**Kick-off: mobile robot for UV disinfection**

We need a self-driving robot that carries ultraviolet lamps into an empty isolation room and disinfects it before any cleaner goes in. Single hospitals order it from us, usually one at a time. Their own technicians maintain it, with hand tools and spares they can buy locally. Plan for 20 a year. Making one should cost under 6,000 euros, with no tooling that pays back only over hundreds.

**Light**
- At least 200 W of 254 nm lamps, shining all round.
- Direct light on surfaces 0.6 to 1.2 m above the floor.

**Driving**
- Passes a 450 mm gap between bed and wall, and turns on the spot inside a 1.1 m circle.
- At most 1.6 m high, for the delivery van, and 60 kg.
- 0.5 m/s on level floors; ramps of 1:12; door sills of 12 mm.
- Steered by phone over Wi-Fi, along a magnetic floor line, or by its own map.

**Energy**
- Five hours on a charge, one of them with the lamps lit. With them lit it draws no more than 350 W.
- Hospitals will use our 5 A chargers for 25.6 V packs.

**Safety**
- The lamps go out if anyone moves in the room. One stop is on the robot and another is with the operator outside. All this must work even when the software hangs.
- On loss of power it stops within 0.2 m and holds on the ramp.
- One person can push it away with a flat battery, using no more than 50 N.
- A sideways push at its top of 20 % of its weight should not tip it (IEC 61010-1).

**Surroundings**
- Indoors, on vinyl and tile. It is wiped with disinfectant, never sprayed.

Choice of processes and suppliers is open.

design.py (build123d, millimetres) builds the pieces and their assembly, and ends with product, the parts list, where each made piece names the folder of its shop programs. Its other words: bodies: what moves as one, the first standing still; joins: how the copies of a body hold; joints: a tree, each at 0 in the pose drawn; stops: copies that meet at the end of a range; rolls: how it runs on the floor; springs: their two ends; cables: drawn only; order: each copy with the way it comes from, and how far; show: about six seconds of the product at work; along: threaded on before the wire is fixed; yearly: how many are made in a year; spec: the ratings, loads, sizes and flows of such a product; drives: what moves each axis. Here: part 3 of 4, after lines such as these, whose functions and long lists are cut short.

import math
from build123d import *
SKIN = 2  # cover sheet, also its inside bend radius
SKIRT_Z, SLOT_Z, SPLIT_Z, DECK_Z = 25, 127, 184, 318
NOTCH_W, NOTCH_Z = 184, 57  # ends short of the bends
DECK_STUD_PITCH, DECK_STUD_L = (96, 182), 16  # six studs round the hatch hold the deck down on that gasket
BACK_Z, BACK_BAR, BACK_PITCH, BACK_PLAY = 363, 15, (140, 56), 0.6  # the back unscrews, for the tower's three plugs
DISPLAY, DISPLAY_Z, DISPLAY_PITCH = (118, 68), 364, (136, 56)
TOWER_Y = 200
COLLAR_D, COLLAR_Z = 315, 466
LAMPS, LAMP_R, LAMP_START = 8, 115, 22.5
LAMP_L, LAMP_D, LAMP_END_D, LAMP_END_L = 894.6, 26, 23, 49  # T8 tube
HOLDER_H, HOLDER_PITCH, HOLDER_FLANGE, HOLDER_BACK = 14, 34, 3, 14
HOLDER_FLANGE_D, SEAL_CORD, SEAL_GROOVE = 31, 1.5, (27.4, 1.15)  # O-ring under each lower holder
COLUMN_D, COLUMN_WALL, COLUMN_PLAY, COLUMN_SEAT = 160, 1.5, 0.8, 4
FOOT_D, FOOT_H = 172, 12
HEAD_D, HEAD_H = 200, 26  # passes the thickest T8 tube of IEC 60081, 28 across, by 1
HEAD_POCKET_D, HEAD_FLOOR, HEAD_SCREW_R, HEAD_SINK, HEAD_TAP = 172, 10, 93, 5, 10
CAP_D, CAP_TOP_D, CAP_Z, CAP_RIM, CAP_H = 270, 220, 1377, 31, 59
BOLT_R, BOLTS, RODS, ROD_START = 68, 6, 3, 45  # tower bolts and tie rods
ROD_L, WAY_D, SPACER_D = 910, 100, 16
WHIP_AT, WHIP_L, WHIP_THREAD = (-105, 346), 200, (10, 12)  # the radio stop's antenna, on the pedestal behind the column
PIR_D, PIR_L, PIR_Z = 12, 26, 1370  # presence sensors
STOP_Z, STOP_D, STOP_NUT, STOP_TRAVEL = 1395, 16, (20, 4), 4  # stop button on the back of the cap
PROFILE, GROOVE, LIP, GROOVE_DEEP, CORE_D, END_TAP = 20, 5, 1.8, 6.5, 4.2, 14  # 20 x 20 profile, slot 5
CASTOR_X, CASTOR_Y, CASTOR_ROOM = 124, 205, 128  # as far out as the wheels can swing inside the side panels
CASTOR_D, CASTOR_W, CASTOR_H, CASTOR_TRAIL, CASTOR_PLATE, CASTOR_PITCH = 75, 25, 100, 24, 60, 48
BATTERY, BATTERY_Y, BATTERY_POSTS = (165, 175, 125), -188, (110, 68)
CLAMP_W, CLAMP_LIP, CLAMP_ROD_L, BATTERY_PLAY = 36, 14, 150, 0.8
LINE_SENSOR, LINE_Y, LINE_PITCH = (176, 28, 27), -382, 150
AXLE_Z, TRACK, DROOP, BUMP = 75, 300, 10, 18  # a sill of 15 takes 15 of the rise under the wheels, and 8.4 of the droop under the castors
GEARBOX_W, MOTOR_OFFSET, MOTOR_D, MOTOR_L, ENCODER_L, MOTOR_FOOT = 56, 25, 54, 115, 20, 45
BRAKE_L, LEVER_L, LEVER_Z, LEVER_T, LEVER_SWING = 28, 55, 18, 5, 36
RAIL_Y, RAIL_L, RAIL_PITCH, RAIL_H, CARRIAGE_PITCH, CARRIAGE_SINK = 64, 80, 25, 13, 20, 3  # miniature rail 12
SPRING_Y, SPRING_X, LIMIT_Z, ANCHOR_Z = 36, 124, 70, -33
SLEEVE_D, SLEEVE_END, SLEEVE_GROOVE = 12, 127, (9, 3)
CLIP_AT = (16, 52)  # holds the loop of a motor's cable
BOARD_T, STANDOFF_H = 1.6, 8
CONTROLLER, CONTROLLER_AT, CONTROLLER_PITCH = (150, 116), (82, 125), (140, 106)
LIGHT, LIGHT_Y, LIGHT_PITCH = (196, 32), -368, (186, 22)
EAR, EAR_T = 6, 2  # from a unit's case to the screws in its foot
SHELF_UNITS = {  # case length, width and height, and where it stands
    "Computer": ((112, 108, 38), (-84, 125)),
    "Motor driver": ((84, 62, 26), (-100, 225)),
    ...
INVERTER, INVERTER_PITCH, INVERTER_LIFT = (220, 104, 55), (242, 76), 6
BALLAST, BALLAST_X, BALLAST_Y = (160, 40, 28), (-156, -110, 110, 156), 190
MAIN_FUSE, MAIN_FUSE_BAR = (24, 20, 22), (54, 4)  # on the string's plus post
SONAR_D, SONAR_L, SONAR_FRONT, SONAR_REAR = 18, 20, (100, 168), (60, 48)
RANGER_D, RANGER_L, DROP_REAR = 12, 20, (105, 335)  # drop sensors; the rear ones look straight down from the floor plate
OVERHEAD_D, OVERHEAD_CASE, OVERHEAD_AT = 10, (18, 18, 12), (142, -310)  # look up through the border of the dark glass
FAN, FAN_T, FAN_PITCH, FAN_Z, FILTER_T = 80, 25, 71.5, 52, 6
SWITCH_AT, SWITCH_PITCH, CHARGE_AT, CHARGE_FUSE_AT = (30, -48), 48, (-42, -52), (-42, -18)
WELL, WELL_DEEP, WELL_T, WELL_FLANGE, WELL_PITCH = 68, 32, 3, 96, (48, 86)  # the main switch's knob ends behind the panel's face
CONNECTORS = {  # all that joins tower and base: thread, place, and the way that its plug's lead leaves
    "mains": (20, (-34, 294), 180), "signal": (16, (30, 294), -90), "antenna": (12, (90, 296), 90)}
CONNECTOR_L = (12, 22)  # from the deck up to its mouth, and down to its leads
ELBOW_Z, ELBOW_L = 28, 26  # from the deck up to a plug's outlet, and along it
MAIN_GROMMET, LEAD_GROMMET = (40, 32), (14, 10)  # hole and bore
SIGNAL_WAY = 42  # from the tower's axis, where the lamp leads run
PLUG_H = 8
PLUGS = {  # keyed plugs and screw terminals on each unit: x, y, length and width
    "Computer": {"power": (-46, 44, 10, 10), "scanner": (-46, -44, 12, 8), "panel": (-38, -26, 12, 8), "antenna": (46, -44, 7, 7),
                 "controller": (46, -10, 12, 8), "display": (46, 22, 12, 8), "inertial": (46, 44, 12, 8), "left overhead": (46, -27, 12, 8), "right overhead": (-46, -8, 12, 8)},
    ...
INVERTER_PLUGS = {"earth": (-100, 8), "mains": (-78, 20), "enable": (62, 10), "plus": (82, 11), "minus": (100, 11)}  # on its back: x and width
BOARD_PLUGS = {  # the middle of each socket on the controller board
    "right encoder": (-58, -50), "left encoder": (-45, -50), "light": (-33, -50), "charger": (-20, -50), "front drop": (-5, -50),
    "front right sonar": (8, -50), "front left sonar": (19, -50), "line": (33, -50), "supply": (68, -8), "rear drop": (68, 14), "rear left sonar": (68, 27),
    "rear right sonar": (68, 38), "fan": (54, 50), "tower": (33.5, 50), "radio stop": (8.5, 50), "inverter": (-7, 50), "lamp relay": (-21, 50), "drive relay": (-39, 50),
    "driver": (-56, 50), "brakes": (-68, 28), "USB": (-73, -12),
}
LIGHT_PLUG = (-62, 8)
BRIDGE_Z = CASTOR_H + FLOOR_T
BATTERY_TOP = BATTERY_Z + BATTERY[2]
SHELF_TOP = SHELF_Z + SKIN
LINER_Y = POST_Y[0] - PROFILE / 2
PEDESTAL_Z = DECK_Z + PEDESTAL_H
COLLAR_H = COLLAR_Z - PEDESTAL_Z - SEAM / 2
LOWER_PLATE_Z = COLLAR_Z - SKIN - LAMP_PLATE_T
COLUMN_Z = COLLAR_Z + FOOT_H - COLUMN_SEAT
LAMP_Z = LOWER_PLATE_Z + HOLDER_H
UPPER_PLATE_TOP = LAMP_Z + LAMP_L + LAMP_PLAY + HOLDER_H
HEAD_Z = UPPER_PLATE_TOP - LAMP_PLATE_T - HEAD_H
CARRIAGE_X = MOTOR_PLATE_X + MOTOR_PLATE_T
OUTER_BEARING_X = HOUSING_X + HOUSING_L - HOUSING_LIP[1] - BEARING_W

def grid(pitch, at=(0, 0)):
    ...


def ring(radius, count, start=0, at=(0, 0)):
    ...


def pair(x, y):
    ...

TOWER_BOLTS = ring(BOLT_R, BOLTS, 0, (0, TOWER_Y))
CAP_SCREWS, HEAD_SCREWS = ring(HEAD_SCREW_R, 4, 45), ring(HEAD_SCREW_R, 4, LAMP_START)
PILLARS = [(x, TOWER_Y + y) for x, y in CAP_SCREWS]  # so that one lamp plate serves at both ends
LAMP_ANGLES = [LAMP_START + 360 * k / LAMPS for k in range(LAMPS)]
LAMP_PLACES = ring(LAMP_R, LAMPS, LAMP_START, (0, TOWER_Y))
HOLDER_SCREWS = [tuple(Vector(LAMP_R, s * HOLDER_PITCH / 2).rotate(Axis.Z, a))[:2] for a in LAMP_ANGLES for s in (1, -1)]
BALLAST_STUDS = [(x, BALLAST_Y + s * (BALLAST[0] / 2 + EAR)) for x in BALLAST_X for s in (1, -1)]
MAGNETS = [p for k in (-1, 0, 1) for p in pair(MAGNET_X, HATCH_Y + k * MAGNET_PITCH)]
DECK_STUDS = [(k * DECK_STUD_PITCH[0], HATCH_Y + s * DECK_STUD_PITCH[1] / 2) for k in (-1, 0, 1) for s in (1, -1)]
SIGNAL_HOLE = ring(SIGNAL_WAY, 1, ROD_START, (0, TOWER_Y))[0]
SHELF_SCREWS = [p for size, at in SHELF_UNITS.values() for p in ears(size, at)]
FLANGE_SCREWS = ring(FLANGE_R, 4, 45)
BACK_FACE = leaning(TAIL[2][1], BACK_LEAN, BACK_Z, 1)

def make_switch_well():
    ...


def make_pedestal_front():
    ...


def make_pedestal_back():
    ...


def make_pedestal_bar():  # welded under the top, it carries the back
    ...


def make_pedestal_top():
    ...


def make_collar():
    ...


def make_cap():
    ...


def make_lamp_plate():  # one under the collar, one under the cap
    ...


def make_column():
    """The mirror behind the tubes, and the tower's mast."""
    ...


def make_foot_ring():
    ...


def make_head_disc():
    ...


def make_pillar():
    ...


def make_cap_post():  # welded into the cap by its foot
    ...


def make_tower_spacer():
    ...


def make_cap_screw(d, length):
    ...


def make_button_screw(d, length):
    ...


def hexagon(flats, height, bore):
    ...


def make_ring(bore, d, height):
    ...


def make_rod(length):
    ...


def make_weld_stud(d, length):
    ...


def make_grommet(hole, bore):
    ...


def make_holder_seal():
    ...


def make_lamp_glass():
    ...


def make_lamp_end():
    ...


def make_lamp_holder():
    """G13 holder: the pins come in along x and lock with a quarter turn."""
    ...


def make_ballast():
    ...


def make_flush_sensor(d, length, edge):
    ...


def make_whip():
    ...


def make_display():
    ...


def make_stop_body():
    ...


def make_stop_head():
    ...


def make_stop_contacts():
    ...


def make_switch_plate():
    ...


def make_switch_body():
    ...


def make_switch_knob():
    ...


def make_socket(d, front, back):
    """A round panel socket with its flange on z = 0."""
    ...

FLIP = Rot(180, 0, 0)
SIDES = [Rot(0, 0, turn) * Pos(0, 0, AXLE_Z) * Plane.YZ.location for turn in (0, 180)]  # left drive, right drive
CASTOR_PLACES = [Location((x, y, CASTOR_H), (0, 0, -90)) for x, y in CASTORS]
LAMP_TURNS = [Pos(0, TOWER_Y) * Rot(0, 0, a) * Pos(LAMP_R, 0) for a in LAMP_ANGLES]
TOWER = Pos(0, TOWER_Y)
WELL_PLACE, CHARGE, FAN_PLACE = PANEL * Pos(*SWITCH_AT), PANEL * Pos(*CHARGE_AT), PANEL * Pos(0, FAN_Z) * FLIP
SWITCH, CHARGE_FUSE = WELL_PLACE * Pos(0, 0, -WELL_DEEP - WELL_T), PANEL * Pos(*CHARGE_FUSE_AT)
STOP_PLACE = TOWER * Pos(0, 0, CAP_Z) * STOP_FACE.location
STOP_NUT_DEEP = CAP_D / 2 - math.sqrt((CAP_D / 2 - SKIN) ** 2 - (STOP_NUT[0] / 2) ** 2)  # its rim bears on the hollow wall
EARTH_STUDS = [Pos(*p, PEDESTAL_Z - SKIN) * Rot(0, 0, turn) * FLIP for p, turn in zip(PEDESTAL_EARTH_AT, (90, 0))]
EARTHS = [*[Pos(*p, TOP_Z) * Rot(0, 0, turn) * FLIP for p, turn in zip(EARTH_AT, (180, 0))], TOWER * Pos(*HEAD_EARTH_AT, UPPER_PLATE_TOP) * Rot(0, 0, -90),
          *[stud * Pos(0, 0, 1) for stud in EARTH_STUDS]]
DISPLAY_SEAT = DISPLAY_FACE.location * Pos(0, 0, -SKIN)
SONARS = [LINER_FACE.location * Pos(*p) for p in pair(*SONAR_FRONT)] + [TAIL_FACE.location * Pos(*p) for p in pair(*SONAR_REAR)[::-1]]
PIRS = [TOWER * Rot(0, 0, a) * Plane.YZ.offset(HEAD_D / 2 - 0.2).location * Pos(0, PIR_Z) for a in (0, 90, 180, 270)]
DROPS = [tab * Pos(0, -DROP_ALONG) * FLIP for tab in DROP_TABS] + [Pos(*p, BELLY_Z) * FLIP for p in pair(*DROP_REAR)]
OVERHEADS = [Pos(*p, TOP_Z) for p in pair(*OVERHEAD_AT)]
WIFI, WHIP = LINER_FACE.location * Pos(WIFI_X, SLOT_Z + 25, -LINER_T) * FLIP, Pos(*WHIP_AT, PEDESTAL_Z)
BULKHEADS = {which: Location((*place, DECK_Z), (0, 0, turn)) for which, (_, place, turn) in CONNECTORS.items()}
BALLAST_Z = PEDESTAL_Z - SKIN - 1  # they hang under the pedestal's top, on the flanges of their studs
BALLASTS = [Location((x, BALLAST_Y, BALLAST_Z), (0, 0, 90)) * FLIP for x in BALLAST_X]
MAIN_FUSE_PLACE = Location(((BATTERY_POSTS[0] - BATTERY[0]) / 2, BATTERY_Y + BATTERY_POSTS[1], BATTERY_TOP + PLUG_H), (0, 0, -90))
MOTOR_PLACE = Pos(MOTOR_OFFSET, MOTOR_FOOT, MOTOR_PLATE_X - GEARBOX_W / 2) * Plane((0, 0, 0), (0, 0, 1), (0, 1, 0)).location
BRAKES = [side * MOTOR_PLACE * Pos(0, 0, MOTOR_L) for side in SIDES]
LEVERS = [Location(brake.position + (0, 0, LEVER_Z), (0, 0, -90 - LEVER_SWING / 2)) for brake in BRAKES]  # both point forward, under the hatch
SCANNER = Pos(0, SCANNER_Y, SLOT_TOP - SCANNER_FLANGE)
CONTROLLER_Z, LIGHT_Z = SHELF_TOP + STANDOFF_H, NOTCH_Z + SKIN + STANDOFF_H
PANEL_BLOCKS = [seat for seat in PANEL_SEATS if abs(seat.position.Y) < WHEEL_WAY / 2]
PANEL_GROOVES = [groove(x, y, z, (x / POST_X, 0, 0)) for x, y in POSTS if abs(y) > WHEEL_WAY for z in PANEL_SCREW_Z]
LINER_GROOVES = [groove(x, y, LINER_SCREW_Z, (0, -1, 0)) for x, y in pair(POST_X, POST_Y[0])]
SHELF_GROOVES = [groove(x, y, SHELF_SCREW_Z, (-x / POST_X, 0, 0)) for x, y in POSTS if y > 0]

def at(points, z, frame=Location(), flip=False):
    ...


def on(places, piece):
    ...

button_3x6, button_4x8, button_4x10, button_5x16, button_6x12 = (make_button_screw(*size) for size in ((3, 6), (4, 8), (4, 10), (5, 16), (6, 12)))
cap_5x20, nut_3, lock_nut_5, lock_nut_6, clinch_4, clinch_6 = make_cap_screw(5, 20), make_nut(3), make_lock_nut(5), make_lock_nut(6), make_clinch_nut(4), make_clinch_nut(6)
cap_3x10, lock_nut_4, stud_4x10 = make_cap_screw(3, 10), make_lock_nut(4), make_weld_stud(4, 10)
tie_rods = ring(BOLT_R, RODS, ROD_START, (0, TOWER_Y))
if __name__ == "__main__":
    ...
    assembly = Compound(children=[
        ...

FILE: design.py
        *on(at(grid((FAN_PITCH, FAN_PITCH)), FAN_T, FAN_PLACE), lock_nut_4),  # Fan nut
        WELL_PLACE * make_switch_well(),  # Switch well-1
        *on(at(grid(WELL_PITCH), SKIN, WELL_PLACE), make_button_screw(4, 12)),  # Well screw
        *on(at(grid(WELL_PITCH), -WELL_T, WELL_PLACE, True), lock_nut_4),  # Well nut
        SWITCH * make_switch_body(),  # Main switch body-1
        SWITCH * Pos(0, 0, WELL_T) * make_switch_plate(),  # Main switch plate-1
        SWITCH * Pos(0, 0, WELL_T) * make_switch_knob(),  # Main switch knob-1
        *on(at(grid((SWITCH_PITCH, SWITCH_PITCH)), WELL_T + 6, SWITCH), make_button_screw(4, 16)),  # Switch screw
        CHARGE * Pos(0, 0, SKIN) * make_socket(16, 9, 14),  # Charging socket-1
        CHARGE * FLIP * hexagon(19, 3, 16),  # Socket nut-1
        CHARGE_FUSE * Pos(0, 0, SKIN) * make_socket(12, 9, 25),  # Charging fuse-1
        CHARGE_FUSE * FLIP * hexagon(15, 3, 12),  # Fuse holder nut-1

        *on(BALLASTS, make_ballast()),  # Ballast
        *on(at(BALLAST_STUDS, PEDESTAL_Z - SKIN, flip=True), stud_4x10),  # Ballast stud
        *on(at(BALLAST_STUDS, BALLAST_Z - EAR_T, flip=True), lock_nut_4),  # Ballast nut
        Location() * make_pedestal_front(),  # Pedestal front-1
        Location() * make_pedestal_back(),  # Pedestal back-1
        *on(at(pair(BACK_PITCH[0] / 2, 0), -SKIN - BACK_BAR / 2, BACK_FACE.location), make_pedestal_bar()),  # Pedestal bar
        *on(at(grid(BACK_PITCH), 0, BACK_FACE.location), button_4x10),  # Back screw
        Pos(0, 0, PEDESTAL_Z - SKIN) * make_pedestal_top(),  # Pedestal top-1
        Pos(0, TOWER_Y, PEDESTAL_Z - SKIN) * make_grommet(*MAIN_GROMMET),  # Main grommet-1
        Pos(*SIGNAL_HOLE, PEDESTAL_Z - SKIN) * make_grommet(*LEAD_GROMMET),  # Lead grommet-1
        WHIP * make_whip(),  # Stop antenna-1
        WHIP * Pos(0, 0, -SKIN) * FLIP * hexagon(14, 3, WHIP_THREAD[0]),  # Stop antenna nut-1
        DISPLAY_SEAT * make_display(),  # Display-1
        *on(at(grid(DISPLAY_PITCH), 0, DISPLAY_SEAT, True), make_weld_stud(3, 8)),  # Display stud
        *on(at(grid(DISPLAY_PITCH), -4, DISPLAY_SEAT, True), nut_3),  # Display nut

        *on(at(PILLARS, DECK_Z), make_pillar()),  # Pillar
        *on(at(PILLARS, COLLAR_Z), make_button_screw(6, 16)),  # Pillar screw
        *on(at(TOWER_BOLTS, PEDESTAL_Z - SKIN, flip=True), clinch_6),  # Tower nut
        *on(at(TOWER_BOLTS, PEDESTAL_Z), make_tower_spacer()),  # Tower spacer
        *on([TOWER * Pos(0, 0, z) for z in (LOWER_PLATE_Z, HEAD_Z + HEAD_H)], make_lamp_plate()),  # Lamp plate
        TOWER * Pos(0, 0, COLLAR_Z - COLLAR_H) * make_collar(),  # Collar-1
        TOWER * Pos(0, 0, COLLAR_Z) * make_foot_ring(),  # Foot ring-1
        *on(at(TOWER_BOLTS, COLUMN_Z), make_cap_screw(6, 80)),  # Tower bolt
        *on(at(tie_rods, COLLAR_Z + 0.5 + ROD_L), make_rod(ROD_L)),  # Tie rod
        TOWER * Pos(0, 0, COLUMN_Z) * make_column(),  # Column-1
        TOWER * Pos(0, 0, HEAD_Z) * make_head_disc(),  # Head disc-1
        *on(at(tie_rods, HEAD_Z + HEAD_FLOOR), lock_nut_6),  # Tie nut
        *on(PIRS, make_flush_sensor(PIR_D, PIR_L, 3)),  # Presence sensor
        *on(at(HEAD_SCREWS, UPPER_PLATE_TOP, TOWER), make_cap_screw(4, 12)),  # Head screw
        *on([p * Pos(0, 0, LOWER_PLATE_Z) for p in LAMP_TURNS] + [p * Pos(0, 0, UPPER_PLATE_TOP) * FLIP for p in LAMP_TURNS], make_lamp_holder()),  # Lamp holder
        *on(at(LAMP_PLACES, LOWER_PLATE_Z - SEAL_GROOVE[1] / 2), make_holder_seal()),  # Holder seal

        *on(at(HOLDER_SCREWS, LOWER_PLATE_Z - HOLDER_FLANGE, TOWER, True) + at(HOLDER_SCREWS, UPPER_PLATE_TOP + HOLDER_FLANGE, TOWER), button_3x6),  # Holder screw
        TOWER * Pos(0, 0, CAP_Z) * make_cap(),  # Cap-1
        *on(at(CAP_SCREWS, UPPER_PLATE_TOP, TOWER), make_cap_post()),  # Cap post
        *on(at(CAP_SCREWS, HEAD_Z + HEAD_SINK, TOWER, True), make_cap_screw(4, 35)),  # Cap screw
        STOP_PLACE * make_stop_body(),  # Stop button body-1
        STOP_PLACE * make_stop_head(),  # Stop button head-1
        STOP_PLACE * Pos(0, 0, -STOP_NUT_DEEP) * FLIP * make_ring(STOP_D, *STOP_NUT),  # Stop button nut-1
        STOP_PLACE * make_stop_contacts(),  # Stop button contacts-1
        *on([p * Pos(0, 0, LAMP_Z + LAMP_L / 2) for p in LAMP_TURNS], make_lamp_glass()),  # Lamp glass
        *on([p * Pos(0, 0, LAMP_Z) for p in LAMP_TURNS], make_lamp_end()),  # Lamp lower end
        *on([p * Pos(0, 0, LAMP_Z + LAMP_L) * FLIP for p in LAMP_TURNS], make_lamp_end()),  # Lamp upper end
    ])


# ================================================================ product
X, Y, Z, NX, NY, NZ = (1, 0, 0), (0, 1, 0), (0, 0, 1), (-1, 0, 0), (0, -1, 0), (0, 0, -1)
HANDS = ("left", "right")
CORNERS = ("front left", "rear left", "front right", "rear right")


def named(piece, count=1, block=0):
    """The names of count copies, in the block-th set of that many."""
    return [f"{piece}-{block * count + k + 1}" for k in range(count)]


def point(place, *local):
    return tuple(round(v, 2) for v in (place * Pos(*local)).position)


def way(place, sign=1):
    return tuple(round(sign * v, 4) for v in place.z_axis.direction)


def put(copies, come=Z, travel=40, **more):
    return {"put": [copies] if isinstance(copies, str) else copies, "from": come, "travel": travel, **more}


def group(name, first, *steps):
    return {"group": name, "steps": [{"put": [first]}, *steps]}


def made(name, material, finish, **more):
    return {name: {"folder": name.lower().replace(" ", "_"), "material": material, "finish": finish, **more}}


def bought(name, what, material, finish, grams, threads=(), **more):
    return {name: {"bought": what, "material": material, "finish": finish, "grams": grams, **({"threads": list(threads)} if threads else {}), **more}}


def thread(d, start, end, at=(0, 0), male=False, pitch=None):
    return {"male": male, "d": d, "pitch": pitch or {3: 0.5, 4: 0.7, 5: 0.8, 6: 1}[d], "from": [*at, start], "to": [*at, end]}


def standard(what, *names):
    return {name: {"bought": what} for name in names}


COVER, PLATE, STEEL, WHITE, GREY = "aluminium 5052-H32", "aluminium 6061-T6", "mild steel S235", "#e6e7ec paint", "dark grey paint"
GEARMOTOR = ("hypoid gearbox motor 24 V 60 W 3000 rpm, 40:1, not self-locking, 4.5 N m, hollow shaft 11, "
             "with 0.1 N m spring-applied brake, release lever with switch, and 500 line encoder")
CASTOR, RAIL = "non-marking swivel castor 75 x 25, 100 high, trail 24, holes 48 x 48, 60 kg", "profile rail and carriage miniature 12, long, 80 long, 3.72 kN"
LAMP, SCANNER_UNIT = "germicidal UV-C tube lamp T8 G13, 30 W, 254 nm", "2D laser scanner 5 V 2 W, 12 m, with its motor"
STOP, MAIN_SWITCH = "latching emergency stop switch for a 16 mm hole, 30 mm head, 2 NC, 5 A", "rotary main switch 0-1, 32 A DC, with detent"
SONAR, FAN_UNIT = "ultrasonic sensor M18, 5 V, 3 m, with nut", "brushless motor fan 80 square, 25 deep, 24 V 2.4 W"
RANGER = "laser time-of-flight range sensor M12 with nut, class 1, 5 V, 3 degree field, output high while the range lies in its taught window"
TOUCH_PANEL = "touch panel 11.6 inch with cover glass whose border passes infrared, USB-C 5 V 6 W"
CONNECTOR = "sealed bulkhead connector M20 with nut and angled locking plug, IP67, 3 pins, 250 V 10 A"
SIGNAL_CONNECTOR = "screened, sealed bulkhead connector M16 with nut and angled locking plug, IP67, 19 pins, 30 V 3 A"
COAX_CONNECTOR, WHIP_UNIT = "sealed bulkhead coaxial connector M12 with nut and angled locking plug, IP67, 50 ohm", "UV proof half-wave whip antenna 920 MHz, M10, with seal and nut"
SOCKET = "charging socket M16, 2 shrouded contacts 30 V 7 A, with a break contact that its plug opens"
CHARGE_HOLDER, WELD_STUD = "panel fuse holder M12 with a 6.3 A fuse 5 x 20", "weld stud M4 x 10, ISO 13918 PT, aluminium AlMg3"

PIECES = {
    **made("Lower nose", COVER, WHITE), **made("Upper nose", COVER, WHITE), **made("Tail", COVER, WHITE), **made("Deck", COVER, WHITE),
    **made("Lower side", COVER, WHITE), **made("Upper side", COVER, WHITE), **made("Service panel", COVER, WHITE), **made("Hatch", "steel DC01", WHITE),
    **made("Pedestal front", COVER, WHITE), **made("Pedestal back", COVER, WHITE), **made("Pedestal top", COVER, WHITE), **made("Pedestal bar", PLATE, WHITE),
    **made("Collar", COVER, WHITE), **made("Cap", COVER, WHITE), **made("Slot liner", "acrylic", "#35b4ff plastic"),
    **made("Column", "aluminium 6063-T6", "polished aluminium"), **made("Foot ring", PLATE, "aluminium", threads=[thread(6, FOOT_H - COLUMN_SEAT, 0, p) for p in ring(BOLT_R, RODS, ROD_START)]),
    **made("Head disc", PLATE, "black anodised"),
    **made("Lamp plate", PLATE, "aluminium"), **made("Pillar", PLATE, "aluminium"), **made("Tower spacer", PLATE, "aluminium"), **made("Cap post", PLATE, WHITE),
    **made("Floor plate", STEEL, GREY), **made("Castor bridge", STEEL, GREY), **made("Top plate", PLATE, "aluminium"),
    **made("Post", "aluminium 6063-T6", "aluminium"), **made("Strut", "aluminium 6063-T6", "aluminium"),
    **made("Battery tray", COVER, GREY), **made("Battery clamp", "steel DC01", GREY), **made("Battery mat", "rubber EPDM", "black rubber"),
    **made("Terminal cover", "PC V0", "clear"), **made("Hatch gasket", "foam", "black foam"),
    **made("Shelf", COVER, "aluminium"), **made("Sensor bracket", COVER, "aluminium"), **made("Scanner plate", COVER, "aluminium"),
    **made("Switch well", "PA12", "dark grey plastic"), **made("Controller board", "FR4", "green"), **made("Light board", "FR4", "white"),
    **made("Guide plate", PLATE, "aluminium"), **made("Motor plate", PLATE, "aluminium"), **made("Axle tie", PLATE, "aluminium"), **made("Bearing housing", PLATE, "aluminium"),
    **made("Bearing spacer", PLATE, "aluminium"), **made("Inner spacer", PLATE, "aluminium"),
    **made("Wheel hub", PLATE, "aluminium"), **made("Wheel shaft", "steel C45", "blackened steel"),
    **made("Limit sleeve", "free-cutting steel 11SMnPb30", "zinc steel"), **made("Spring anchor", "free-cutting steel 11SMnPb30", "zinc steel"),
    **made("Spring", "spring steel", "steel"),
    **bought("Gearbox", GEARMOTOR, "aluminium", "grey paint", 720, [thread(5, 0, -10, p) for p in FLANGE_SCREWS]),
    **bought("Gearbox output", GEARMOTOR, "steel C45", "steel", 95), **bought("Motor", GEARMOTOR, "steel", "black paint", 1100),
    **bought("Brake", GEARMOTOR, "steel", "zinc steel", 240), **bought("Brake lever", GEARMOTOR, "zinc", "red paint", 40),
    **bought("Encoder", GEARMOTOR, "pa6", "black plastic", 40),
    **bought("Tyre", "stretch-on polyurethane tyre 150 x 30, 60 Shore A, for a 130 rim", "polyurethane rubber", "#e8651a rubber", 150),
    **bought("Limit buffer", "polyurethane buffer bush 18 x 9 for a 12 shaft, 80 Shore A", "polyurethane rubber", "black rubber", 1.6),
    **bought("Rail", RAIL, "bearing steel", "ground steel", 52),
    **bought("Carriage", RAIL, "bearing steel", "ground steel", 54, [thread(3, RAIL_H, RAIL_H - 3.5, p) for p in grid((CARRIAGE_PITCH, CARRIAGE_PITCH))]),
    **bought("Castor plate", CASTOR, "zinc steel", "zinc steel", 86), **bought("Castor fork", CASTOR, "zinc steel", "zinc steel", 125),
    **bought("Castor wheel", CASTOR, "rubber", "grey", 75),
    **bought("Bore circlip", "bore circlip DIN 472 35 x 1.5, groove 37 x 1.6", "spring steel", "blackened spring steel", 3.3, flexible=True),
    **bought("Shaft circlip", "shaft circlip DIN 471 15 x 1, groove 14.3 x 1.1", "spring steel", "blackened spring steel", 0.7, flexible=True),
    **bought("Wheel key", "parallel key DIN6885 A 5 x 5 x 16, steel C45", "steel C45", "bright steel", 2.9),
    **bought("Gearbox key", "parallel key DIN6885 A 4 x 4 x 20, steel C45", "steel C45", "bright steel", 2.4),
    **bought("Wheel washer", "penny washer M6 x 20", "mild steel", "zinc steel", 3.3),
    **bought("Slot nut", "T-slot nut for profile, slot 5, M4, drop-in with sprung ball, steel", "mild steel", "zinc steel", 2.4, [thread(4, 0.8, -3.7)]),
    **bought("Panel block", "quarter-turn clip block for panels on profile, slot 5, with a steel thread M4", "pa6", "black plastic", 6, [thread(4, 0, -PROFILE)]),
    **bought("Board standoff", "brass board standoff M3, 8 high, with 6 mm stud", "brass", "brass", 1.8, [thread(3, 0, -6, male=True), thread(3, 8, 2)]),
    **bought("Display stud", "weld stud M3 x 8, ISO 13918 PT, aluminium AlMg3", COVER, "aluminium", 0.2, [thread(3, 2, 8, male=True)]),
    **bought("Earth stud", WELD_STUD, COVER, "aluminium", 0.4, [thread(4, 1.5, 10, male=True)]),
    **bought("Ballast stud", WELD_STUD, COVER, "aluminium", 0.4, [thread(4, 1.5, 10, male=True)]),
    **bought("Deck stud", "weld stud M4 x 16, ISO 13918 PT, aluminium AlMg3", COVER, "aluminium", 0.6, [thread(4, 1.5, DECK_STUD_L, male=True)]),
    **bought("Deck nut", "serrated flange nut M4, DIN 6923", "mild steel", "zinc steel", 1.3, [thread(4, 0, 4.6)]),
    **bought("Main grommet", "push-in silicone cable grommet, hole 40, bore 32, for 2 mm", "silicone", "black rubber", 5),
    **bought("Lead grommet", "push-in silicone cable grommet, hole 14, bore 10, for 2 mm", "silicone", "black rubber", 1),
    **bought("Cable clip", "adhesive cable clip for 5 mm", "pa6", "black plastic", 1.5),
    **bought("Lamp glass", LAMP, "glass", "#1478ff plastic", 115), **bought("Lamp lower end", LAMP, "aluminium", "aluminium", 12), **bought("Lamp upper end", LAMP, "aluminium", "aluminium", 12),
    **bought("Lamp holder", "G13 lamp holder, turn lock with spring contacts, UV proof, 500 V 2 A", "pbt", "light grey plastic", 12),
    **bought("Ballast", "electronic ballast 230 V for 2 x 30 W T8", "steel", "white paint", 210),
    **bought("Battery", "lithium iron phosphate battery 12.8 V 30 Ah with protection board, thermistor and terminal boots", "abs", "#2b3a55 plastic", 3900,
             [thread(6, BATTERY[2] + PLUG_H, BATTERY[2] + PLUG_H - 10, p) for p in pair(BATTERY_POSTS[0] / 2, BATTERY_POSTS[1])]),
    **bought("Inverter", "sine inverter 24 V to 230 V, 500 W, with precharged input, 24 V enable input and 30 mA RCD", "aluminium", "#2456a6 paint", 1300),
    **bought("Main fuse", "covered battery terminal fuse holder with 30 A fuse", "pa6", "black plastic", 45),
    **bought("Fuse block", "fuse block with minus bar, blade fuses 20 A, 15 A, 5 A and 3 A", "pa6", "black plastic", 130),
    **bought("Drive relay", "power relay 24 V coil, 40 A, normally open, with mirror contact", "pa6", "black plastic", 40),
    **bought("Lamp relay", "force-guided relay 24 V coil, 2 normally open 250 V 16 A for ballasts, 1 mirror contact, covered terminals", "pa6", "black plastic", 40),
    **bought("Radio stop", "radio emergency stop receiver 24 V 1 W, 920 MHz, 2 contacts that are closed only while it hears its hand-held button and that button's door switch, and a third that is closed only while its second sender, a search button, is pressed", "abs", "yellow plastic", 80),
    **bought("Motor driver", "two-channel DC motor driver 24 V, 2 x 12 A, PWM, direction and 24 V enable inputs", "aluminium", "#b3261e paint", 130),
    **bought("Converter", "DC converter 24 V to 12 V, 60 W", "aluminium", "aluminium", 90),
    **bought("Computer", "fanless computer 12 V 20 W with Wi-Fi", "aluminium", "dark grey paint", 520),
    **bought("Inertial sensor", "inertial sensor, USB 5 V", "aluminium", "black paint", 25),
    **bought("Antenna", "adhesive 2.4 GHz antenna 80 x 20", "FR4", "black plastic", 4),
    **bought("Stop antenna", WHIP_UNIT, "brass", "white paint", 30, [thread(WHIP_THREAD[0], 0, -WHIP_THREAD[1], male=True, pitch=1)]),
    **bought("Stop antenna nut", WHIP_UNIT, "brass", "nickel", 2, [thread(WHIP_THREAD[0], 0, 3, pitch=1)]),
    **bought("Scanner base", SCANNER_UNIT, "abs", "black plastic", 130), **bought("Scanner head", SCANNER_UNIT, "abs", "black plastic", 60),
    **bought("Line sensor", "magnetic guide line sensor 24 V 1 W, output 0 to 10 V", "aluminium", "black paint", 150, [thread(4, 0, -8, p) for p in pair(LINE_PITCH / 2, 0)]),
    **bought("Ultrasonic sensor", SONAR, "pbt", "black plastic", 12, [thread(SONAR_D, 0, -SONAR_L, male=True, pitch=1)]),
    **bought("Sensor nut", SONAR, "pbt", "black plastic", 2, [thread(SONAR_D, 0, 4, pitch=1)]),
    **bought("Drop sensor", RANGER, "pbt", "black plastic", 7, [thread(RANGER_D, 0, -RANGER_L, male=True, pitch=1)]),
    **bought("Drop sensor nut", RANGER, "pbt", "black plastic", 1, [thread(RANGER_D, 0, 4, pitch=1)]),
    **bought("Overhead sensor", "time-of-flight depth sensor, 8 x 8 zones in a 60 degree field, 3.5 m, USB 5 V", "abs", "black plastic", 6),
    **bought("Presence sensor", "passive infrared presence sensor 24 V, 12 mm, black lens, with a contact to its own output core that is closed only while it has power and sees no movement", "abs", "black plastic", 5),
    **bought("Touch panel", TOUCH_PANEL, "glass", "#232c3a plastic", 620), **bought("Panel key", TOUCH_PANEL, "glass", "#0c0d10 plastic", 0.6),
    **bought("Display", "5 inch display, USB 5 V 2 W", "glass", "#2a2f30 plastic", 130),
    **bought("Stop button body", STOP, "pa6", "black plastic", 5, [thread(STOP_D, -10, -0.5, male=True, pitch=1)]),
    **bought("Stop button head", STOP, "pa6", "red plastic", 7), **bought("Stop button contacts", STOP, "pa6", "grey plastic", 9),
    **bought("Stop button nut", STOP, "pa6", "grey plastic", 1, [thread(STOP_D, 0, STOP_NUT[1], pitch=1)]),
    **bought("Main switch body", MAIN_SWITCH, "pa6", "black plastic", 170, [thread(4, 0, -12, p) for p in grid((SWITCH_PITCH, SWITCH_PITCH))]),
    **bought("Main switch plate", MAIN_SWITCH, "abs", "grey plastic", 20), **bought("Main switch knob", MAIN_SWITCH, "pa6", "black plastic", 16),
    **bought("Charging socket", SOCKET, "zinc", "nickel", 12, [thread(16, 0, -14, male=True, pitch=1)]),
    **bought("Socket nut", SOCKET, "brass", "nickel", 2, [thread(16, 0, 3, pitch=1)]),
    **bought("Charging fuse", CHARGE_HOLDER, "pa6", "black plastic", 9, [thread(12, 0, -25, male=True, pitch=1)]),
    **bought("Fuse holder nut", CHARGE_HOLDER, "pa6", "black plastic", 1, [thread(12, 0, 3, pitch=1)]),
    **bought("Tower connector", CONNECTOR, "pa6", "black plastic", 25, [thread(CONNECTORS["mains"][0], 0, -CONNECTOR_L[1], male=True, pitch=1.5)]),
    **bought("Connector nut", CONNECTOR, "pa6", "black plastic", 2, [thread(CONNECTORS["mains"][0], 0, 4, pitch=1.5)]),
    **bought("Signal connector", SIGNAL_CONNECTOR, "brass", "nickel", 35, [thread(CONNECTORS["signal"][0], 0, -CONNECTOR_L[1], male=True, pitch=1)]),
    **bought("Signal connector nut", SIGNAL_CONNECTOR, "brass", "nickel", 5, [thread(CONNECTORS["signal"][0], 0, 4, pitch=1)]),
    **bought("Antenna connector", COAX_CONNECTOR, "brass", "nickel", 20, [thread(CONNECTORS["antenna"][0], 0, -CONNECTOR_L[1], male=True, pitch=1)]),
    **bought("Antenna connector nut", COAX_CONNECTOR, "brass", "nickel", 4, [thread(CONNECTORS["antenna"][0], 0, 4, pitch=1)]),
    **bought("Tower plug", CONNECTOR, "pa6", "black plastic", 20), **bought("Signal plug", SIGNAL_CONNECTOR, "zinc", "nickel", 35), **bought("Antenna plug", COAX_CONNECTOR, "brass", "nickel", 22),
    **bought("Earth terminal", "ring terminal M4, 1.5 mm2", "copper", "tin", 1),
    **bought("Fan frame", FAN_UNIT, "pbt", "black plastic", 44), **bought("Fan rotor", FAN_UNIT, "pbt", "dark grey plastic", 30),
    **bought("Fan filter", "filter guard 80 square with washable mat", "abs", "black plastic", 15),
    **standard("BEARING 6202", "Bearing outer ring", "Bearing inner ring"), **standard("MAGNET 10x3", "Magnet"), **standard("ORING 23x1.5", "Holder seal"),
    **standard("CLINCH M3", "Scanner nut"), **standard("CLINCH M4", "Service nut", "Bracket nut", "Inverter nut", "Unit nut"), **standard("CLINCH M6", "Castor nut", "Tower nut"),
    **standard("STUD M4x10", "Cover stud"), **standard("STUD M6x20", "Pillar stud"),
    **standard("ISO7380 M3x6", "Board screw", "Holder screw"), **standard("ISO7380 M3x8", "Scanner screw"), **standard("ISO7380 M4x6", "Earth screw"),
    **standard("ISO7380 M4x8", "Panel screw", "Shelf screw", "Line sensor screw", "Service screw", "Unit screw", "Bracket screw", "Inverter screw"),
    **standard("ISO7380 M4x10", "Liner screw", "Back screw"), **standard("ISO7380 M4x12", "Well screw"), **standard("ISO7380 M4x16", "Switch screw"), **standard("ISO7380 M4x40", "Fan screw"),
    **standard("ISO7380 M5x12", "Floor screw"), **standard("ISO7380 M5x16", "Bridge screw", "Tray screw"),
    **standard("ISO7380 M6x10", "Castor screw"), **standard("ISO7380 M6x12", "Wheel screw", "Fuse screw"), **standard("ISO10642 M5x16", "Top screw"),
    **standard("ISO4762 M3x6", "Carriage screw"), **standard("ISO4762 M3x10", "Rail screw", "Tie screw"), **standard("ISO4762 M4x12", "Head screw"),
    **standard("ISO4762 M4x35", "Cap screw"), **standard("ISO4762 M5x20", "Strut screw", "Flange screw", "Anchor screw"), **standard("ISO4762 M5x40", "Limit screw"),
    "Pillar screw": {"bought": "ISO7380 M6x16", "finish": WHITE}, **standard("ISO4762 M6x80", "Tower bolt"),
    **standard(f"ROD M6x{ROD_L}", "Tie rod"), **standard(f"ROD M6x{CLAMP_ROD_L}", "Clamp rod"),
    **standard("ISO4032 M3", "Display nut", "Standoff nut"), **standard("ISO4032 M6", "Rod nut"), **standard("ISO4035 M6", "Jam nut"),
    **standard("ISO10511 M4", "Fan nut", "Earth nut", "Ballast nut", "Well nut", "Cover nut"), **standard("ISO7040 M5", "Bridge nut", "Tray nut"), **standard("ISO7040 M6", "Tie nut", "Clamp nut"),
}

AXLE = {"Motor plate": 2, "Axle tie": 2, "Tie screw": 12, "Carriage": 4, "Carriage screw": 16, "Bearing housing": 2, "Flange screw": 8, "Bearing outer ring": 4, "Bearing spacer": 2,
        "Bore circlip": 2, "Gearbox": 2, "Motor": 2, "Brake": 2, "Encoder": 2, "Limit sleeve": 4, "Limit buffer": 4, "Limit screw": 4}
WHEEL = {"Wheel shaft": 1, "Bearing inner ring": 2, "Inner spacer": 1, "Shaft circlip": 1, "Gearbox key": 1, "Wheel key": 1, "Wheel hub": 1, "Tyre": 1,
         "Wheel washer": 1, "Wheel screw": 1, "Gearbox output": 1}
BODIES = {"frame": ["Floor plate-1"], "scanner": ["Scanner head-1"], "fan": ["Fan rotor-1"], "stop button": ["Stop button head-1"], "main switch": ["Main switch knob-1"]}
BODIES["axle"] = [name for piece, count in AXLE.items() for name in named(piece, count)]
# The axle rises over a sill and drops into a dip, but cannot roll in the frame: the tyres, 161 from the middle, are rigid supports against a push from the side.
JOINTS = [{"name": "suspension", "type": "slide", "on": "frame", "moves": "axle", "at": point(SIDES[0], RAIL_Y, 0, CARRIAGE_X), "axis": Z, "range": [-DROOP, BUMP]}]
STOPS = [{"joint": "suspension", "at": end, "between": ["Limit buffer-1", "Guide plate-1"]} for end in (-DROOP, BUMP)]
SPRINGS, DRIVES = [], []
for k, (hand, side) in enumerate(zip(HANDS, SIDES)):
    BODIES[f"{hand} wheel"] = [name for piece, count in WHEEL.items() for name in named(piece, count, k)]
    BODIES[f"{hand} brake lever"] = named("Brake lever", 1, k)
    JOINTS.append({"name": f"{hand} wheel", "type": "hinge", "on": "axle", "moves": f"{hand} wheel", "at": point(side, 0, 0, OUTER_BEARING_X), "axis": X})
    # With both levers swung over, about 40 N pushes the dead robot.
    JOINTS.append({"name": f"{hand} brake lever", "type": "hinge", "on": "axle", "moves": f"{hand} brake lever", "at": point(LEVERS[k], 0, 0, LEVER_T / 2), "axis": Z,
                   "range": [0, LEVER_SWING], "holds_by": [f"Brake lever-{k + 1}", f"Brake-{k + 1}"]})
    SPRINGS += [{"copy": name, "from": ["frame", point(side, y, ANCHOR_Z + SLEEVE_D / 2, SPRING_X)], "to": ["axle", point(side, y, LIMIT_Z - SLEEVE_D / 2, SPRING_X)]}
                for name, y in zip(named("Spring", 2, k), (SPRING_Y, -SPRING_Y))]
    DRIVES.append({"joint": f"{hand} wheel", "by": [f"Gearbox-{k + 1}", f"Gearbox output-{k + 1}"], "rated": 4.5, "peak": 9, "speed": 450, "brake": True})
for k, (corner, place) in enumerate(zip(CORNERS, CASTOR_PLACES)):
    BODIES[f"{corner} fork"], BODIES[f"{corner} castor"] = named("Castor fork", 1, k), named("Castor wheel", 1, k)
    JOINTS += [{"name": f"{corner} swivel", "type": "hinge", "on": "frame", "moves": f"{corner} fork", "at": point(place, 0, 0, -8), "axis": Z},
               {"name": f"{corner} castor", "type": "hinge", "on": f"{corner} fork", "moves": f"{corner} castor", "at": point(place, -CASTOR_TRAIL, 0, CASTOR_D / 2 - CASTOR_H), "axis": X}]
JOINTS += [
    {"name": "scanner", "type": "hinge", "on": "frame", "moves": "scanner", "at": point(SCANNER, 0, 0, 5), "axis": Z},
    {"name": "fan", "type": "hinge", "on": "frame", "moves": "fan", "at": point(FAN_PLACE, 0, 0, 10), "axis": Y},
    {"name": "stop button", "type": "slide", "on": "frame", "moves": "stop button", "at": point(STOP_PLACE, 0, 0, 2), "axis": NY, "range": [0, STOP_TRAVEL],
     "holds_by": ["Stop button head-1", "Stop button body-1"]},
    # The main switch is drawn on, and is off at 60 degrees.
    {"name": "main switch", "type": "hinge", "on": "frame", "moves": "main switch", "at": point(SWITCH, 0, 0, 0), "axis": Y, "range": [0, 60],
     "holds_by": ["Main switch knob-1", "Main switch body-1"]},
]
# The scanner's head and the fan's rotor are turned by the motors inside these bought units.
DRIVES += [{"joint": "scanner", "by": ["Scanner base-1", "Scanner head-1"], "rated": 0.005, "peak": 0.01, "speed": 3600},
           {"joint": "fan", "by": ["Fan frame-1", "Fan rotor-1"], "rated": 0.004, "peak": 0.008, "speed": 18000}]

CLINCHED = {"Floor plate-1": named("Bracket nut", 2), "Tail-1": named("Service nut", 4), "Pedestal top-1": named("Tower nut", BOLTS),
            "Top plate-1": named("Pillar stud", len(PILLARS)), "Battery clamp-1": named("Cover stud", 2),
            "Castor bridge-1": named("Castor nut", 4, 0) + named("Castor nut", 4, 2),
            "Castor bridge-2": named("Castor nut", 4, 1) + named("Castor nut", 4, 3) + named("Inverter nut", 4),
            "Shelf-1": named("Unit nut", len(SHELF_SCREWS)), "Scanner plate-1": named("Scanner nut", 4)}
PEDESTAL_STUDS = named("Earth stud", len(EARTH_STUDS)) + named("Ballast stud", len(BALLAST_STUDS))
JOINS = [
    # TIG seams, ground flush where they show; the studs are welded by capacitor discharge
    ["Upper nose-1", "Deck-1", "weld"], *[[name, "Pedestal top-1", "weld"] for name in ("Pedestal front-1", *PEDESTAL_STUDS, *named("Pedestal bar", 2))],
    *[[stud, "Deck-1", "weld"] for stud in named("Deck stud", len(DECK_STUDS))],
    *[[stud, "Pedestal front-1", "weld"] for stud in named("Display stud", 4)], *[[post, "Cap-1", "weld"] for post in named("Cap post", 4)],
    *[[nut, sheet, "press"] for sheet, nuts in CLINCHED.items() for nut in nuts],  # they go in before their sheet is coated
    *[[magnet, "Top plate-1", "glue"] for magnet in named("Magnet", len(MAGNETS))], *[["Hatch-1", magnet, "magnet"] for magnet in named("Magnet", len(MAGNETS))],
    *[[f"Panel block-{8 * k + 4 * post + row + 1}", f"Post-{4 * k + post + 2}", "clamp"] for k in (0, 1) for post in (0, 1) for row in range(4)],
    *[[f"Limit buffer-{k}", f"Limit sleeve-{k}", "press"] for k in (1, 2, 3, 4)],
    *[[sensor, "Head disc-1", "glue"] for sensor in named("Presence sensor", 4)], *[[sensor, "Top plate-1", "glue"] for sensor in named("Overhead sensor", 2)],
    ["Touch panel-1", "Top plate-1", "glue"], ["Panel key-1", "Touch panel-1", "glue"], ["Hatch gasket-1", "Top plate-1", "glue"], ["Antenna-1", "Slot liner-1", "glue"],  # double-sided tape
    *[[f"Cable clip-{k}", f"Strut-{k}", "glue"] for k in (1, 2)],  # double-sided tape
    *[[f"Lamp glass-{k + 1}", f"Lamp {end} end-{k + 1}", "glue"] for k in range(LAMPS) for end in ("lower", "upper")],  # basing cement
    *[[f"Tyre-{k}", f"Wheel hub-{k}", "press"] for k in (1, 2)],  # stretched 3 % over the rim, and bonded as well
    *[[name, f"Wheel shaft-{k + 1}", "press"] for k in (0, 1) for name in named("Bearing inner ring", 2, k)],
]


def drive_steps(k):
    """One sprung drive, built on the bench."""
    hand, out, back = HANDS[k], (X, NX)[k], (NX, X)[k]
    one, some, key_side = (lambda piece: f"{piece}-{k + 1}"), (lambda piece, count: named(piece, count, k)), (Y, NY)[k]
    bearing = lambda n: [f"Bearing outer ring-{2 * k + n}", f"Bearing inner ring-{2 * k + n}"]
    return [
        group(f"{hand} carrier", one("Bearing housing"), put(bearing(2), back, 50), put([one("Bearing spacer"), one("Inner spacer")], back), put(bearing(1), back), put(one("Bore circlip"), back, 10),
              put(one("Wheel shaft"), out, 100), put(one("Shaft circlip"), back, 60), put(one("Gearbox key"), key_side, 10), put(one("Motor plate"), back, 60),
              put([one(part) for part in ("Gearbox", "Gearbox output", "Motor", "Brake", "Brake lever", "Encoder")], back, 60), put(some("Flange screw", 4), out, 45)),
        group(f"{hand} drive", one("Guide plate"), put(some("Rail", 2), back), put(some("Rail screw", 6), back, 20), put(some("Carriage", 2), Z, 70),
              put(f"@{hand} carrier", back, 90),
              put(some("Carriage screw", 8), back, 20), put(some("Limit sleeve", 2), out), put(some("Limit screw", 2), out, 50), put(some("Limit buffer", 2), out),
              put(some("Spring anchor", 2), out), put(some("Anchor screw", 2), out), put(some("Spring", 2), out, 20), put(one("Wheel key"), key_side, 10)),
    ]


def wheel_steps(k):
    """A wheel comes in from the side. To change it, stand the castors on boards of 15, and take off the lower side and its two lowest panel blocks."""
    hand, out = HANDS[k], (X, NX)[k]
    return [group(f"{hand} hub", f"Wheel hub-{k + 1}", put(f"Tyre-{k + 1}", out)), put(f"@{hand} hub", out, 70), put(f"Wheel washer-{k + 1}", out, 10), put(f"Wheel screw-{k + 1}", out, 20)]


def block_step(name, place):
    """A panel block is pushed into its post's groove and turned."""
    return put(name, tuple(-place.x_axis.direction), 5, turn={"at": point(place, 0, 0, -PROFILE / 2), "axis": Y, "angle": 90})


def castor_steps(k):
    """The front or rear bridge with its two castors."""
    castors = [put([f"Castor {part}-{n + 1}" for part in ("plate", "fork", "wheel")], NZ, 100) for n in (k, k + 2)]
    screws = named("Castor screw", 4, k) + named("Castor screw", 4, k + 2)
    past_axle = [{"put": screws[n::2], "path": [(0, 0, -20), (aside, 0, 0), (0, 0, -90)]} for n, aside in enumerate((-6, 6))]
    nuts = [put(named("Castor nut", 4, k) + named("Castor nut", 4, k + 2)), *[put(named("Inverter nut", 4), NZ, 75)] * k]
    return group(f"bridge {k + 1}", f"Castor bridge-{k + 1}", *nuts, *castors, *past_axle)


def panel_screws(posts, rows):
    """Two steps, left and right: the screws on these posts, counted from the front, at these heights."""
    return [put([f"Panel screw-{16 * k + 4 * post + row + 1}" for post in posts for row in rows], out, 15) for k, out in enumerate((X, NX))]


def rod_steps(k):
    """A clamp rod with its three nuts, slid into the slots of tray and clamp."""
    return [group(f"rod {k}", f"Clamp rod-{k}", put(f"Jam nut-{k}", NZ, 20), put(f"Rod nut-{k}", NZ, 15), put(f"Clamp nut-{k}", Z, 20)), put(f"@rod {k}", (X, NX)[k - 1])]


def tower_steps():
    """Pedestal, ballasts, mast and cap as one unit. It is wired through its open foot and tried on the bench, and leaves the base after three plugs and the four screws on its collar."""
    into_display = way(DISPLAY_SEAT, -1)
    return [
        group("pedestal", "Pedestal top-1", put(named("Tower nut", BOLTS) + PEDESTAL_STUDS, NZ, 20), put("Pedestal front-1", NY, 260), put(named("Pedestal bar", 2), NZ, 100),
              put(named("Display stud", 4), into_display, 15), put("Display-1", into_display, 25), put(named("Display nut", 4), into_display, 15),
              put(["Earth terminal-4", "Earth terminal-5"], NZ, 100), put(named("Earth nut", 2), NZ, 100), put(["Main grommet-1", "Lead grommet-1"], Z, 10),
              put(named("Ballast", len(BALLASTS)), NZ, 100), put(named("Ballast nut", len(BALLAST_STUDS)), NZ, 100), put("Stop antenna-1"), put("Stop antenna nut-1", NZ, 100)),
        group("lower holders", "Lamp plate-1", put(named("Holder seal", LAMPS), NZ), put(named("Lamp holder", LAMPS), NZ), put(named("Holder screw", 2 * LAMPS), NZ, 20)),
        group("head", "Head disc-1", *[put(name, way(place), 30) for name, place in zip(named("Presence sensor", 4), PIRS)]),
        group("upper holders", "Lamp plate-2", put(named("Lamp holder", LAMPS, 1)), put(named("Holder screw", 2 * LAMPS, 1), Z, 20)),
        group("cap", "Cap-1", put(named("Cap post", 4), NZ, 65), put(["Stop button body-1", "Stop button head-1"], Y, 20), put("Stop button nut-1", NY, 20),
              put("Stop button contacts-1", NY, 20)),
        group("tower", "@pedestal", put(named("Tower spacer", BOLTS)), put("@lower holders"), put("Collar-1", Z, 80), put("Foot ring-1"),
              put(named("Tower bolt", BOLTS), Z, 90), put(named("Tie rod", RODS)), put("Column-1", Z, 920), put("@head"), put(named("Tie nut", RODS)),
              put("@upper holders"), put(named("Head screw", 4)), put("Earth terminal-3"), put("Earth screw-3"), put("@cap", Z, 70),
              *[{"put": [name], "path": [(0, 0, -45), (x, y, 0)]} for name, (x, y) in zip(named("Cap screw", 4), CAP_SCREWS)]),
    ]


# The screws of frame, drives and castors, the tie rods, the pillars' feet and the plain nuts are set with thread locker, which is not drawn
ORDER = [
    {"put": ["Floor plate-1"]}, put(named("Bracket nut", 2), NZ), put(named("Drop sensor", 2, 1), NZ), put(named("Drop sensor nut", 2, 1)),
    castor_steps(0), castor_steps(1), put(["@bridge 1", "@bridge 2"], Z, 80), put(named("Bridge screw", 8), NZ, 25), put(named("Bridge nut", 8), Z, 80),
    put("Battery tray-1"), put(named("Tray screw", 4)), put(named("Tray nut", 4), NZ, 90), put("Battery mat-1"), put("Inverter-1"), put(named("Inverter screw", 4), Z, 80),
    *drive_steps(0), *drive_steps(1),
    group("drives", "@left drive", put(named("Strut", 2), NX), put(named("Strut screw", 2, 0), X), put("@right drive", NX, 120), put(named("Strut screw", 2, 1), NX),
          put("Axle tie-1", NY), put(named("Tie screw", 6, 0), NY, 20), put("Axle tie-2", Y), put(named("Tie screw", 6, 1), Y, 20), put(named("Cable clip", 2), Z, 130)),
    put("@drives", Z, 150), put(named("Floor screw", 8, 1), NZ, 20),
    put(named("Post", 8)), put(named("Floor screw", 8, 0), NZ, 20), put(named("Slot nut", len(PANEL_GROOVES + LINER_GROOVES + SHELF_GROOVES)), Z, 270),
    group("line sensor", "Sensor bracket-1", put(named("Board standoff", 4, 1)), put(named("Standoff nut", 4, 1), NZ), put("Line sensor-1", NZ), put(named("Line sensor screw", 2)),
          put("Light board-1"), put(named("Board screw", 4, 1))),
    put("@line sensor"), put(named("Bracket screw", 2)),
    group("liner", "Slot liner-1", put(named("Ultrasonic sensor", 2), NY), put(named("Sensor nut", 2), Y), put("Antenna-1", Y)),
    group("scanner", "Scanner plate-1", put(named("Scanner nut", 4)), put(["Scanner base-1", "Scanner head-1"], NZ), put(named("Scanner screw", 4), NZ),
          put(named("Drop sensor", 2), way(DROPS[0])), put(named("Drop sensor nut", 2), way(DROPS[0], -1), 25)),
    put("@liner", NY, 60), put("@scanner", NY, 150), put(named("Liner screw", 2), NY, 20),
    group("top", "Top plate-1", put(named("Pillar stud", len(PILLARS)), NZ), put(named("Magnet", len(MAGNETS))), put("Hatch gasket-1"), put(named("Overhead sensor", 2), NZ),
          put(named("Earth terminal", 2), NZ), put(named("Earth screw", 2), NZ)),
    put("@top"), put(named("Top screw", 8)), put(["Touch panel-1", "Panel key-1"]),
    group("hood", "Deck-1", put(named("Deck stud", len(DECK_STUDS)), NZ), put("Upper nose-1", NZ)), put("@hood", Z, 150), put(named("Deck nut", len(DECK_STUDS)), NZ, 20),
    *panel_screws([0], [2, 3]),
    put(["Tower connector-1", "Signal connector-1", "Antenna connector-1"]), put(["Connector nut-1", "Signal connector nut-1", "Antenna connector nut-1"], NZ),
    put(named("Pillar", len(PILLARS))), *tower_steps(), put("@tower", Z, 160),
    *[{"put": [name], "path": [(0, 0, 30), (2 * x, 2 * y, 0)]} for name, (x, y) in zip(named("Pillar screw", len(PILLARS)), CAP_SCREWS)],
    {"put": ["Tower plug-1", "Signal plug-1", "Antenna plug-1"], "path": [(0, 0, 12), (0, 130, 0)]},
    *wheel_steps(0), *wheel_steps(1), *[block_step(name, place) for name, place in zip(named("Panel block", len(PANEL_BLOCKS)), PANEL_BLOCKS)],
    group("shelf", "Shelf-1", put(named("Unit nut", len(SHELF_SCREWS)), NZ), put(named("Board standoff", 4)), put(named("Standoff nut", 4), NZ),
          put([f"{name}-1" for name in SHELF_UNITS], Z, 80), put(named("Unit screw", len(SHELF_SCREWS)), Z, 80), put("Controller board-1", Z, 80), put(named("Board screw", 4), Z, 80)),
    put("@shelf", Y, 340), put(named("Shelf screw", 2, 0), NX, 15), put(named("Shelf screw", 2, 1), X, 15),
    put("Battery-1", X, 200), put("Battery-2", NX, 200), {"put": ["Main fuse-1"], "path": [(0, 0, 20), (0, 40, 0), (0, 0, 70)]}, put("Fuse screw-1", Z, 90),
    group("clamp", "Battery clamp-1", put(named("Cover stud", 2), NZ, 15), put("Terminal cover-1"), put(named("Cover nut", 2))),
    put("@clamp", X, 380), *rod_steps(1), *rod_steps(2),
    put("Lower nose-1", NY, 170), *panel_screws([0], [0, 1]),
    group("tail", "Tail-1", put(named("Service nut", 4), NY, 10), put(named("Ultrasonic sensor", 2, 1), Y), put(named("Sensor nut", 2, 1), NY)),
    put("@tail", Y, 150), *panel_screws([3], range(4)),
    put(["Lower side-1", "Upper side-1"], X), put(["Lower side-2", "Upper side-2"], NX), *panel_screws([1, 2], range(4)),
    group("service", "Service panel-1", put("Switch well-1", NY), put(named("Well screw", 4), Y), put(named("Well nut", 4), NY),
          put(["Fan frame-1", "Fan rotor-1"], NY), put("Fan filter-1", Y), put(named("Fan screw", 4), Y, 50), put(named("Fan nut", 4), NY, 15),
          put("Main switch body-1", NY), put(["Main switch plate-1", "Main switch knob-1"], Y, 70), put(named("Switch screw", 4), Y, 60),
          put(["Charging socket-1", "Charging fuse-1"], Y), put(["Socket nut-1", "Fuse holder nut-1"], NY)),
    put("@service", Y, 100), put(named("Service screw", 4), Y, 15),
    put("Hatch-1"), put("Pedestal back-1", Y, 140), put(named("Back screw", 4), way(BACK_FACE.location), 20),
    *[put([f"Lamp {part}-{k + 1}" for part in ("glass", "lower end", "upper end")], (*ring(1, 1, a)[0], 0), 70, turn={"at": (*LAMP_PLACES[k], LAMP_Z), "axis": Z, "angle": 90})
      for k, a in enumerate(LAMP_ANGLES)],
]


# ================================================================ cables
RED, BLACK, GREY_LEAD, WHITE_LEAD, EARTH_LEAD = "red rubber", "black rubber", "grey rubber", "white rubber", "#7fbf2a rubber"
POWER, MAINS, SIGNAL, LEAD, EARTH = 4.5, 5, 3, 3, 2.5  # 4 mm2 core, sheathed flex, sensor cable or 1.5 mm2 core, twin lamp lead, earth core


def cable(d, finish, *corners, sprung=0):
    """A cable through these corners, bent to 3.5 diameters' radius; so many of its first bends and ends ride with the axle."""
    corners = [Vector(p) for p in corners]
    legs = [(b - a).normalized() for a, b in zip(corners, corners[1:])]
    through = [(corners[0], legs[0])]
    for corner, before, after in zip(corners[1:], legs, legs[1:]):
        reach = 3.5 * d * math.tan(math.radians(before.get_angle(after)) / 2)
        through += [(corner - before * reach, before), (corner + after * reach, after)]
    through.append((corners[-1], legs[-1]))
    return {"d": d, "finish": finish, "through": [["axle" if k < 2 * sprung - 1 else "frame", [round(v, 2) for v in p], [round(v, 4) for v in along]] for k, (p, along) in enumerate(through)]}


def over(a, b, level, *by):
    """Corners from a up or down to a level, along it by these (x, y), and on to b."""
    return [a, (*a[:2], level), *[(*p, level) for p in by], (*b[:2], level), b]


def plug(name, which):
    size, place = SHELF_UNITS[name]
    return point(Pos(*place, SHELF_TOP), *PLUGS[name][which][:2], size[2] + PLUG_H)

def socket(which, along=(0, 0)):
    return point(Pos(*CONTROLLER_AT, CONTROLLER_Z) * Pos(*along), *BOARD_PLUGS[which], BOARD_T)


def fuse(which):
    return plug("Fuse block", which)


def battery_post(k):
    """The four posts from left to right: plus and minus of one battery, then of the other."""
    return ((BATTERY[0] / 2) * (1, 1, -1, -1)[k] + (BATTERY_POSTS[0] / 2) * (1, -1, 1, -1)[k], BATTERY_Y + BATTERY_POSTS[1] + 5, BATTERY_TOP + PLUG_H)


def ballast_plug(k, which):
    return point(BALLASTS[k], *PLUGS["Ballast"][which][:2], BALLAST[2] + PLUG_H)


def connector(which, x=0, y=0):
    """A lead of a tower connector, in the base."""
    place = CONNECTORS[which][1]
    return (place[0] + x, place[1] + y, DECK_Z - CONNECTOR_L[1])


def outlet(which, aside=0, up=0, on=0):
    """A lead at the outlet of a tower connector's plug, in the pedestal."""
    return point(BULKHEADS[which], ELBOW_L + on, aside, ELBOW_Z + up)


def to_inverter(which, b, level, behind, *by):
    """From a terminal of the inverter round the shelf's rear edge to b."""
    x, y, z = INVERTER_PLUGS[which][0], CASTOR_Y + INVERTER[1] / 2 + PLUG_H, BRIDGE_Z + INVERTER_LIFT + INVERTER[2] / 2
    return [(x, y, z), *over((x, behind, z), b, level, *by)]


def drive_cables(k, motor_level, motor_by, brake_by, encoder_by):
    """The motor's cable leaves the axle in a hanging loop and rises through its clip; the other two leave it in a long free span."""
    hand, motor, sign = HANDS[k], SIDES[k] * MOTOR_PLACE, (1, -1)[k]
    power, coil = point(motor, -MOTOR_D / 2 - 8, 0, MOTOR_L - 10), point(BRAKES[k], -MOTOR_D / 2 - 6, 0, LEVER_Z / 2)
    data = point(BRAKES[k], -25, 0, BRAKE_L + ENCODER_L / 2)
    loop = [power, (-22 * sign, *power[1:]), (-22 * sign, power[1], power[2] - 75)]
    clip = (CLIP_AT[0] * sign, CLIP_AT[1] * sign, loop[-1][2])
    span = lambda a, b, by: [a, (by[0][0], *a[1:]), *by, (*b[:2], by[-1][2]), b]
    return [cable(MAINS, BLACK, *loop, *over(clip, plug("Motor driver", hand), motor_level, *motor_by), sprung=2),
            cable(SIGNAL, GREY_LEAD, *span(coil, socket("brakes", (0, -5 * sign)), brake_by), sprung=2),
            cable(SIGNAL, GREY_LEAD, *span(data, socket(f"{hand} encoder"), encoder_by), sprung=2)]


def lamp_leads(k):
    """Both leads of a tube go down through the middle of the pedestal's top, out under the tower bolts, and up into their ballast."""
    turn, (x, y), angle = LAMP_TURNS[k], LAMP_PLACES[k], LAMP_ANGLES[k]
    outer, end = abs(x) > BOLT_R, "rear" if y > TOWER_Y else "front"
    ballast = (2 + outer) if x > 0 else (1 - outer)
    gate = (math.copysign(BOLT_R + 8, x), TOWER_Y + math.copysign(30 if outer else 42, y - TOWER_Y))
    between_spacers = ring(BOLT_R, 1, (angle + angle // 60 * 60 + 30) / 2, (0, TOWER_Y))[0]
    top, inside = point(turn, -9, 0, UPPER_PLATE_TOP + HOLDER_BACK - 4), point(turn, 6 - LAMP_R, 0, UPPER_PLATE_TOP + HOLDER_BACK - 4)
    foot, down = (x, y, LOWER_PLATE_Z - HOLDER_BACK), point(turn, 12 - LAMP_R, 0, 428)
    return [cable(LEAD, WHITE_LEAD, foot, (x, y, down[2]), (*between_spacers, down[2]), *over(down, ballast_plug(ballast, f"{end} foot"), 352 if outer else 357, gate)),
            cable(LEAD, WHITE_LEAD, top, *over(inside, ballast_plug(ballast, f"{end} top"), 334 if outer else 339, gate))]


def up_the_column(place, *on_to):
    """A screened lead, at this place in its bundle, from the signal plug through the bundle's own grommet and up along a tie rod, 55 from the lamp leads."""
    start, frame = outlet("signal", *place), Pos(*place) * TOWER * Rot(0, 0, ROD_START)
    way_up = ((SIGNAL_WAY, start[2]), (SIGNAL_WAY, 490), (BOLT_R - 8, 540), (BOLT_R - 8, 1290), (SIGNAL_WAY, 1340), (SIGNAL_WAY, on_to[0][2]))
    return cable(SIGNAL, "yellow rubber", start, *[point(frame, r, 0, z) for r, z in way_up], *on_to)


BUNDLE = ring(3.2, 6, 30)  # the leads in the signal plug: stop button, three presence sensors, display, and the fourth sensor
SWITCH_IN, SWITCH_OUT, SWITCH_CHARGE = (point(SWITCH, x, 29, z) for x, z in ((20, -10), (-20, -10), (-20, -24)))
MAIN_FUSE_OUT = point(MAIN_FUSE_PLACE, MAIN_FUSE_BAR[0] - 10 - MAIN_FUSE[0] / 2, -MAIN_FUSE[1] / 2, MAIN_FUSE[2] / 2)
CHARGE_PINS, INHIBIT_PINS = [point(CHARGE, x, 0, SKIN - 14) for x in (3, -3)], point(CHARGE, 0, -4.5, SKIN - 14)
SONAR_BACKS, DROP_BACKS = [point(place, 0, 0, -SONAR_L) for place in SONARS], [point(place, 0, 0, -RANGER_L) for place in DROPS]
WIFI_BACK, WHIP_FOOT = point(WIFI, 0, 0, 1.5), point(WHIP, 0, 0, -WHIP_THREAD[1])
OVERHEAD_BACKS = [point(place, 0, 0, -OVERHEAD_CASE[2]) for place in OVERHEADS]
STOP_BACK, USB_MOUTH = point(STOP_PLACE, 0, 0, -28), point(Pos(*socket("USB")), 0, 0, 2)
NOSE_WAY = LINER_Y + 14  # between the slot liner and the batteries
LINE_END, LIGHT_SOCKET = (LINE_SENSOR[0] / 2, LINE_Y, NOTCH_Z - 9), point(Pos(0, LIGHT_Y, LIGHT_Z), *LIGHT_PLUG, BOARD_T)
EARTH_ENDS, FUSE_PINS = [point(place, 19, 0, 2.5) for place in EARTHS], [point(CHARGE_FUSE, x, 0, SKIN - 25) for x in (3, -3)]
CABLES = [
    # battery to fuse block
    cable(POWER, RED, *over(battery_post(0), battery_post(3), 260, (90, -104), (-90, -104))),
    cable(POWER, RED, MAIN_FUSE_OUT, (-158, *MAIN_FUSE_OUT[1:]), *over((-158, -110, MAIN_FUSE_OUT[2]), SWITCH_IN, 290, (-158, 325), (-100, SWITCH_IN[1]))),
    cable(POWER, RED, *over(SWITCH_OUT, fuse("plus"), 262, (126, SWITCH_OUT[1]))),
    cable(POWER, BLACK, battery_post(1), (*battery_post(1)[:2], 260), (70, -136, 260), (110, -136, 246), (158, -136, 246), (158, -60, 246), (158, 0, 276), (158, 231, 276),
          (*fuse("minus")[:2], 276), fuse("minus")),
    cable(SIGNAL, RED, CHARGE_PINS[0], *[(x, 346, z) for x, _, z in (CHARGE_PINS[0], FUSE_PINS[0])], FUSE_PINS[0]),
    cable(SIGNAL, RED, FUSE_PINS[1], *over((FUSE_PINS[1][0], SWITCH_CHARGE[1], FUSE_PINS[1][2]), SWITCH_CHARGE, 188)),
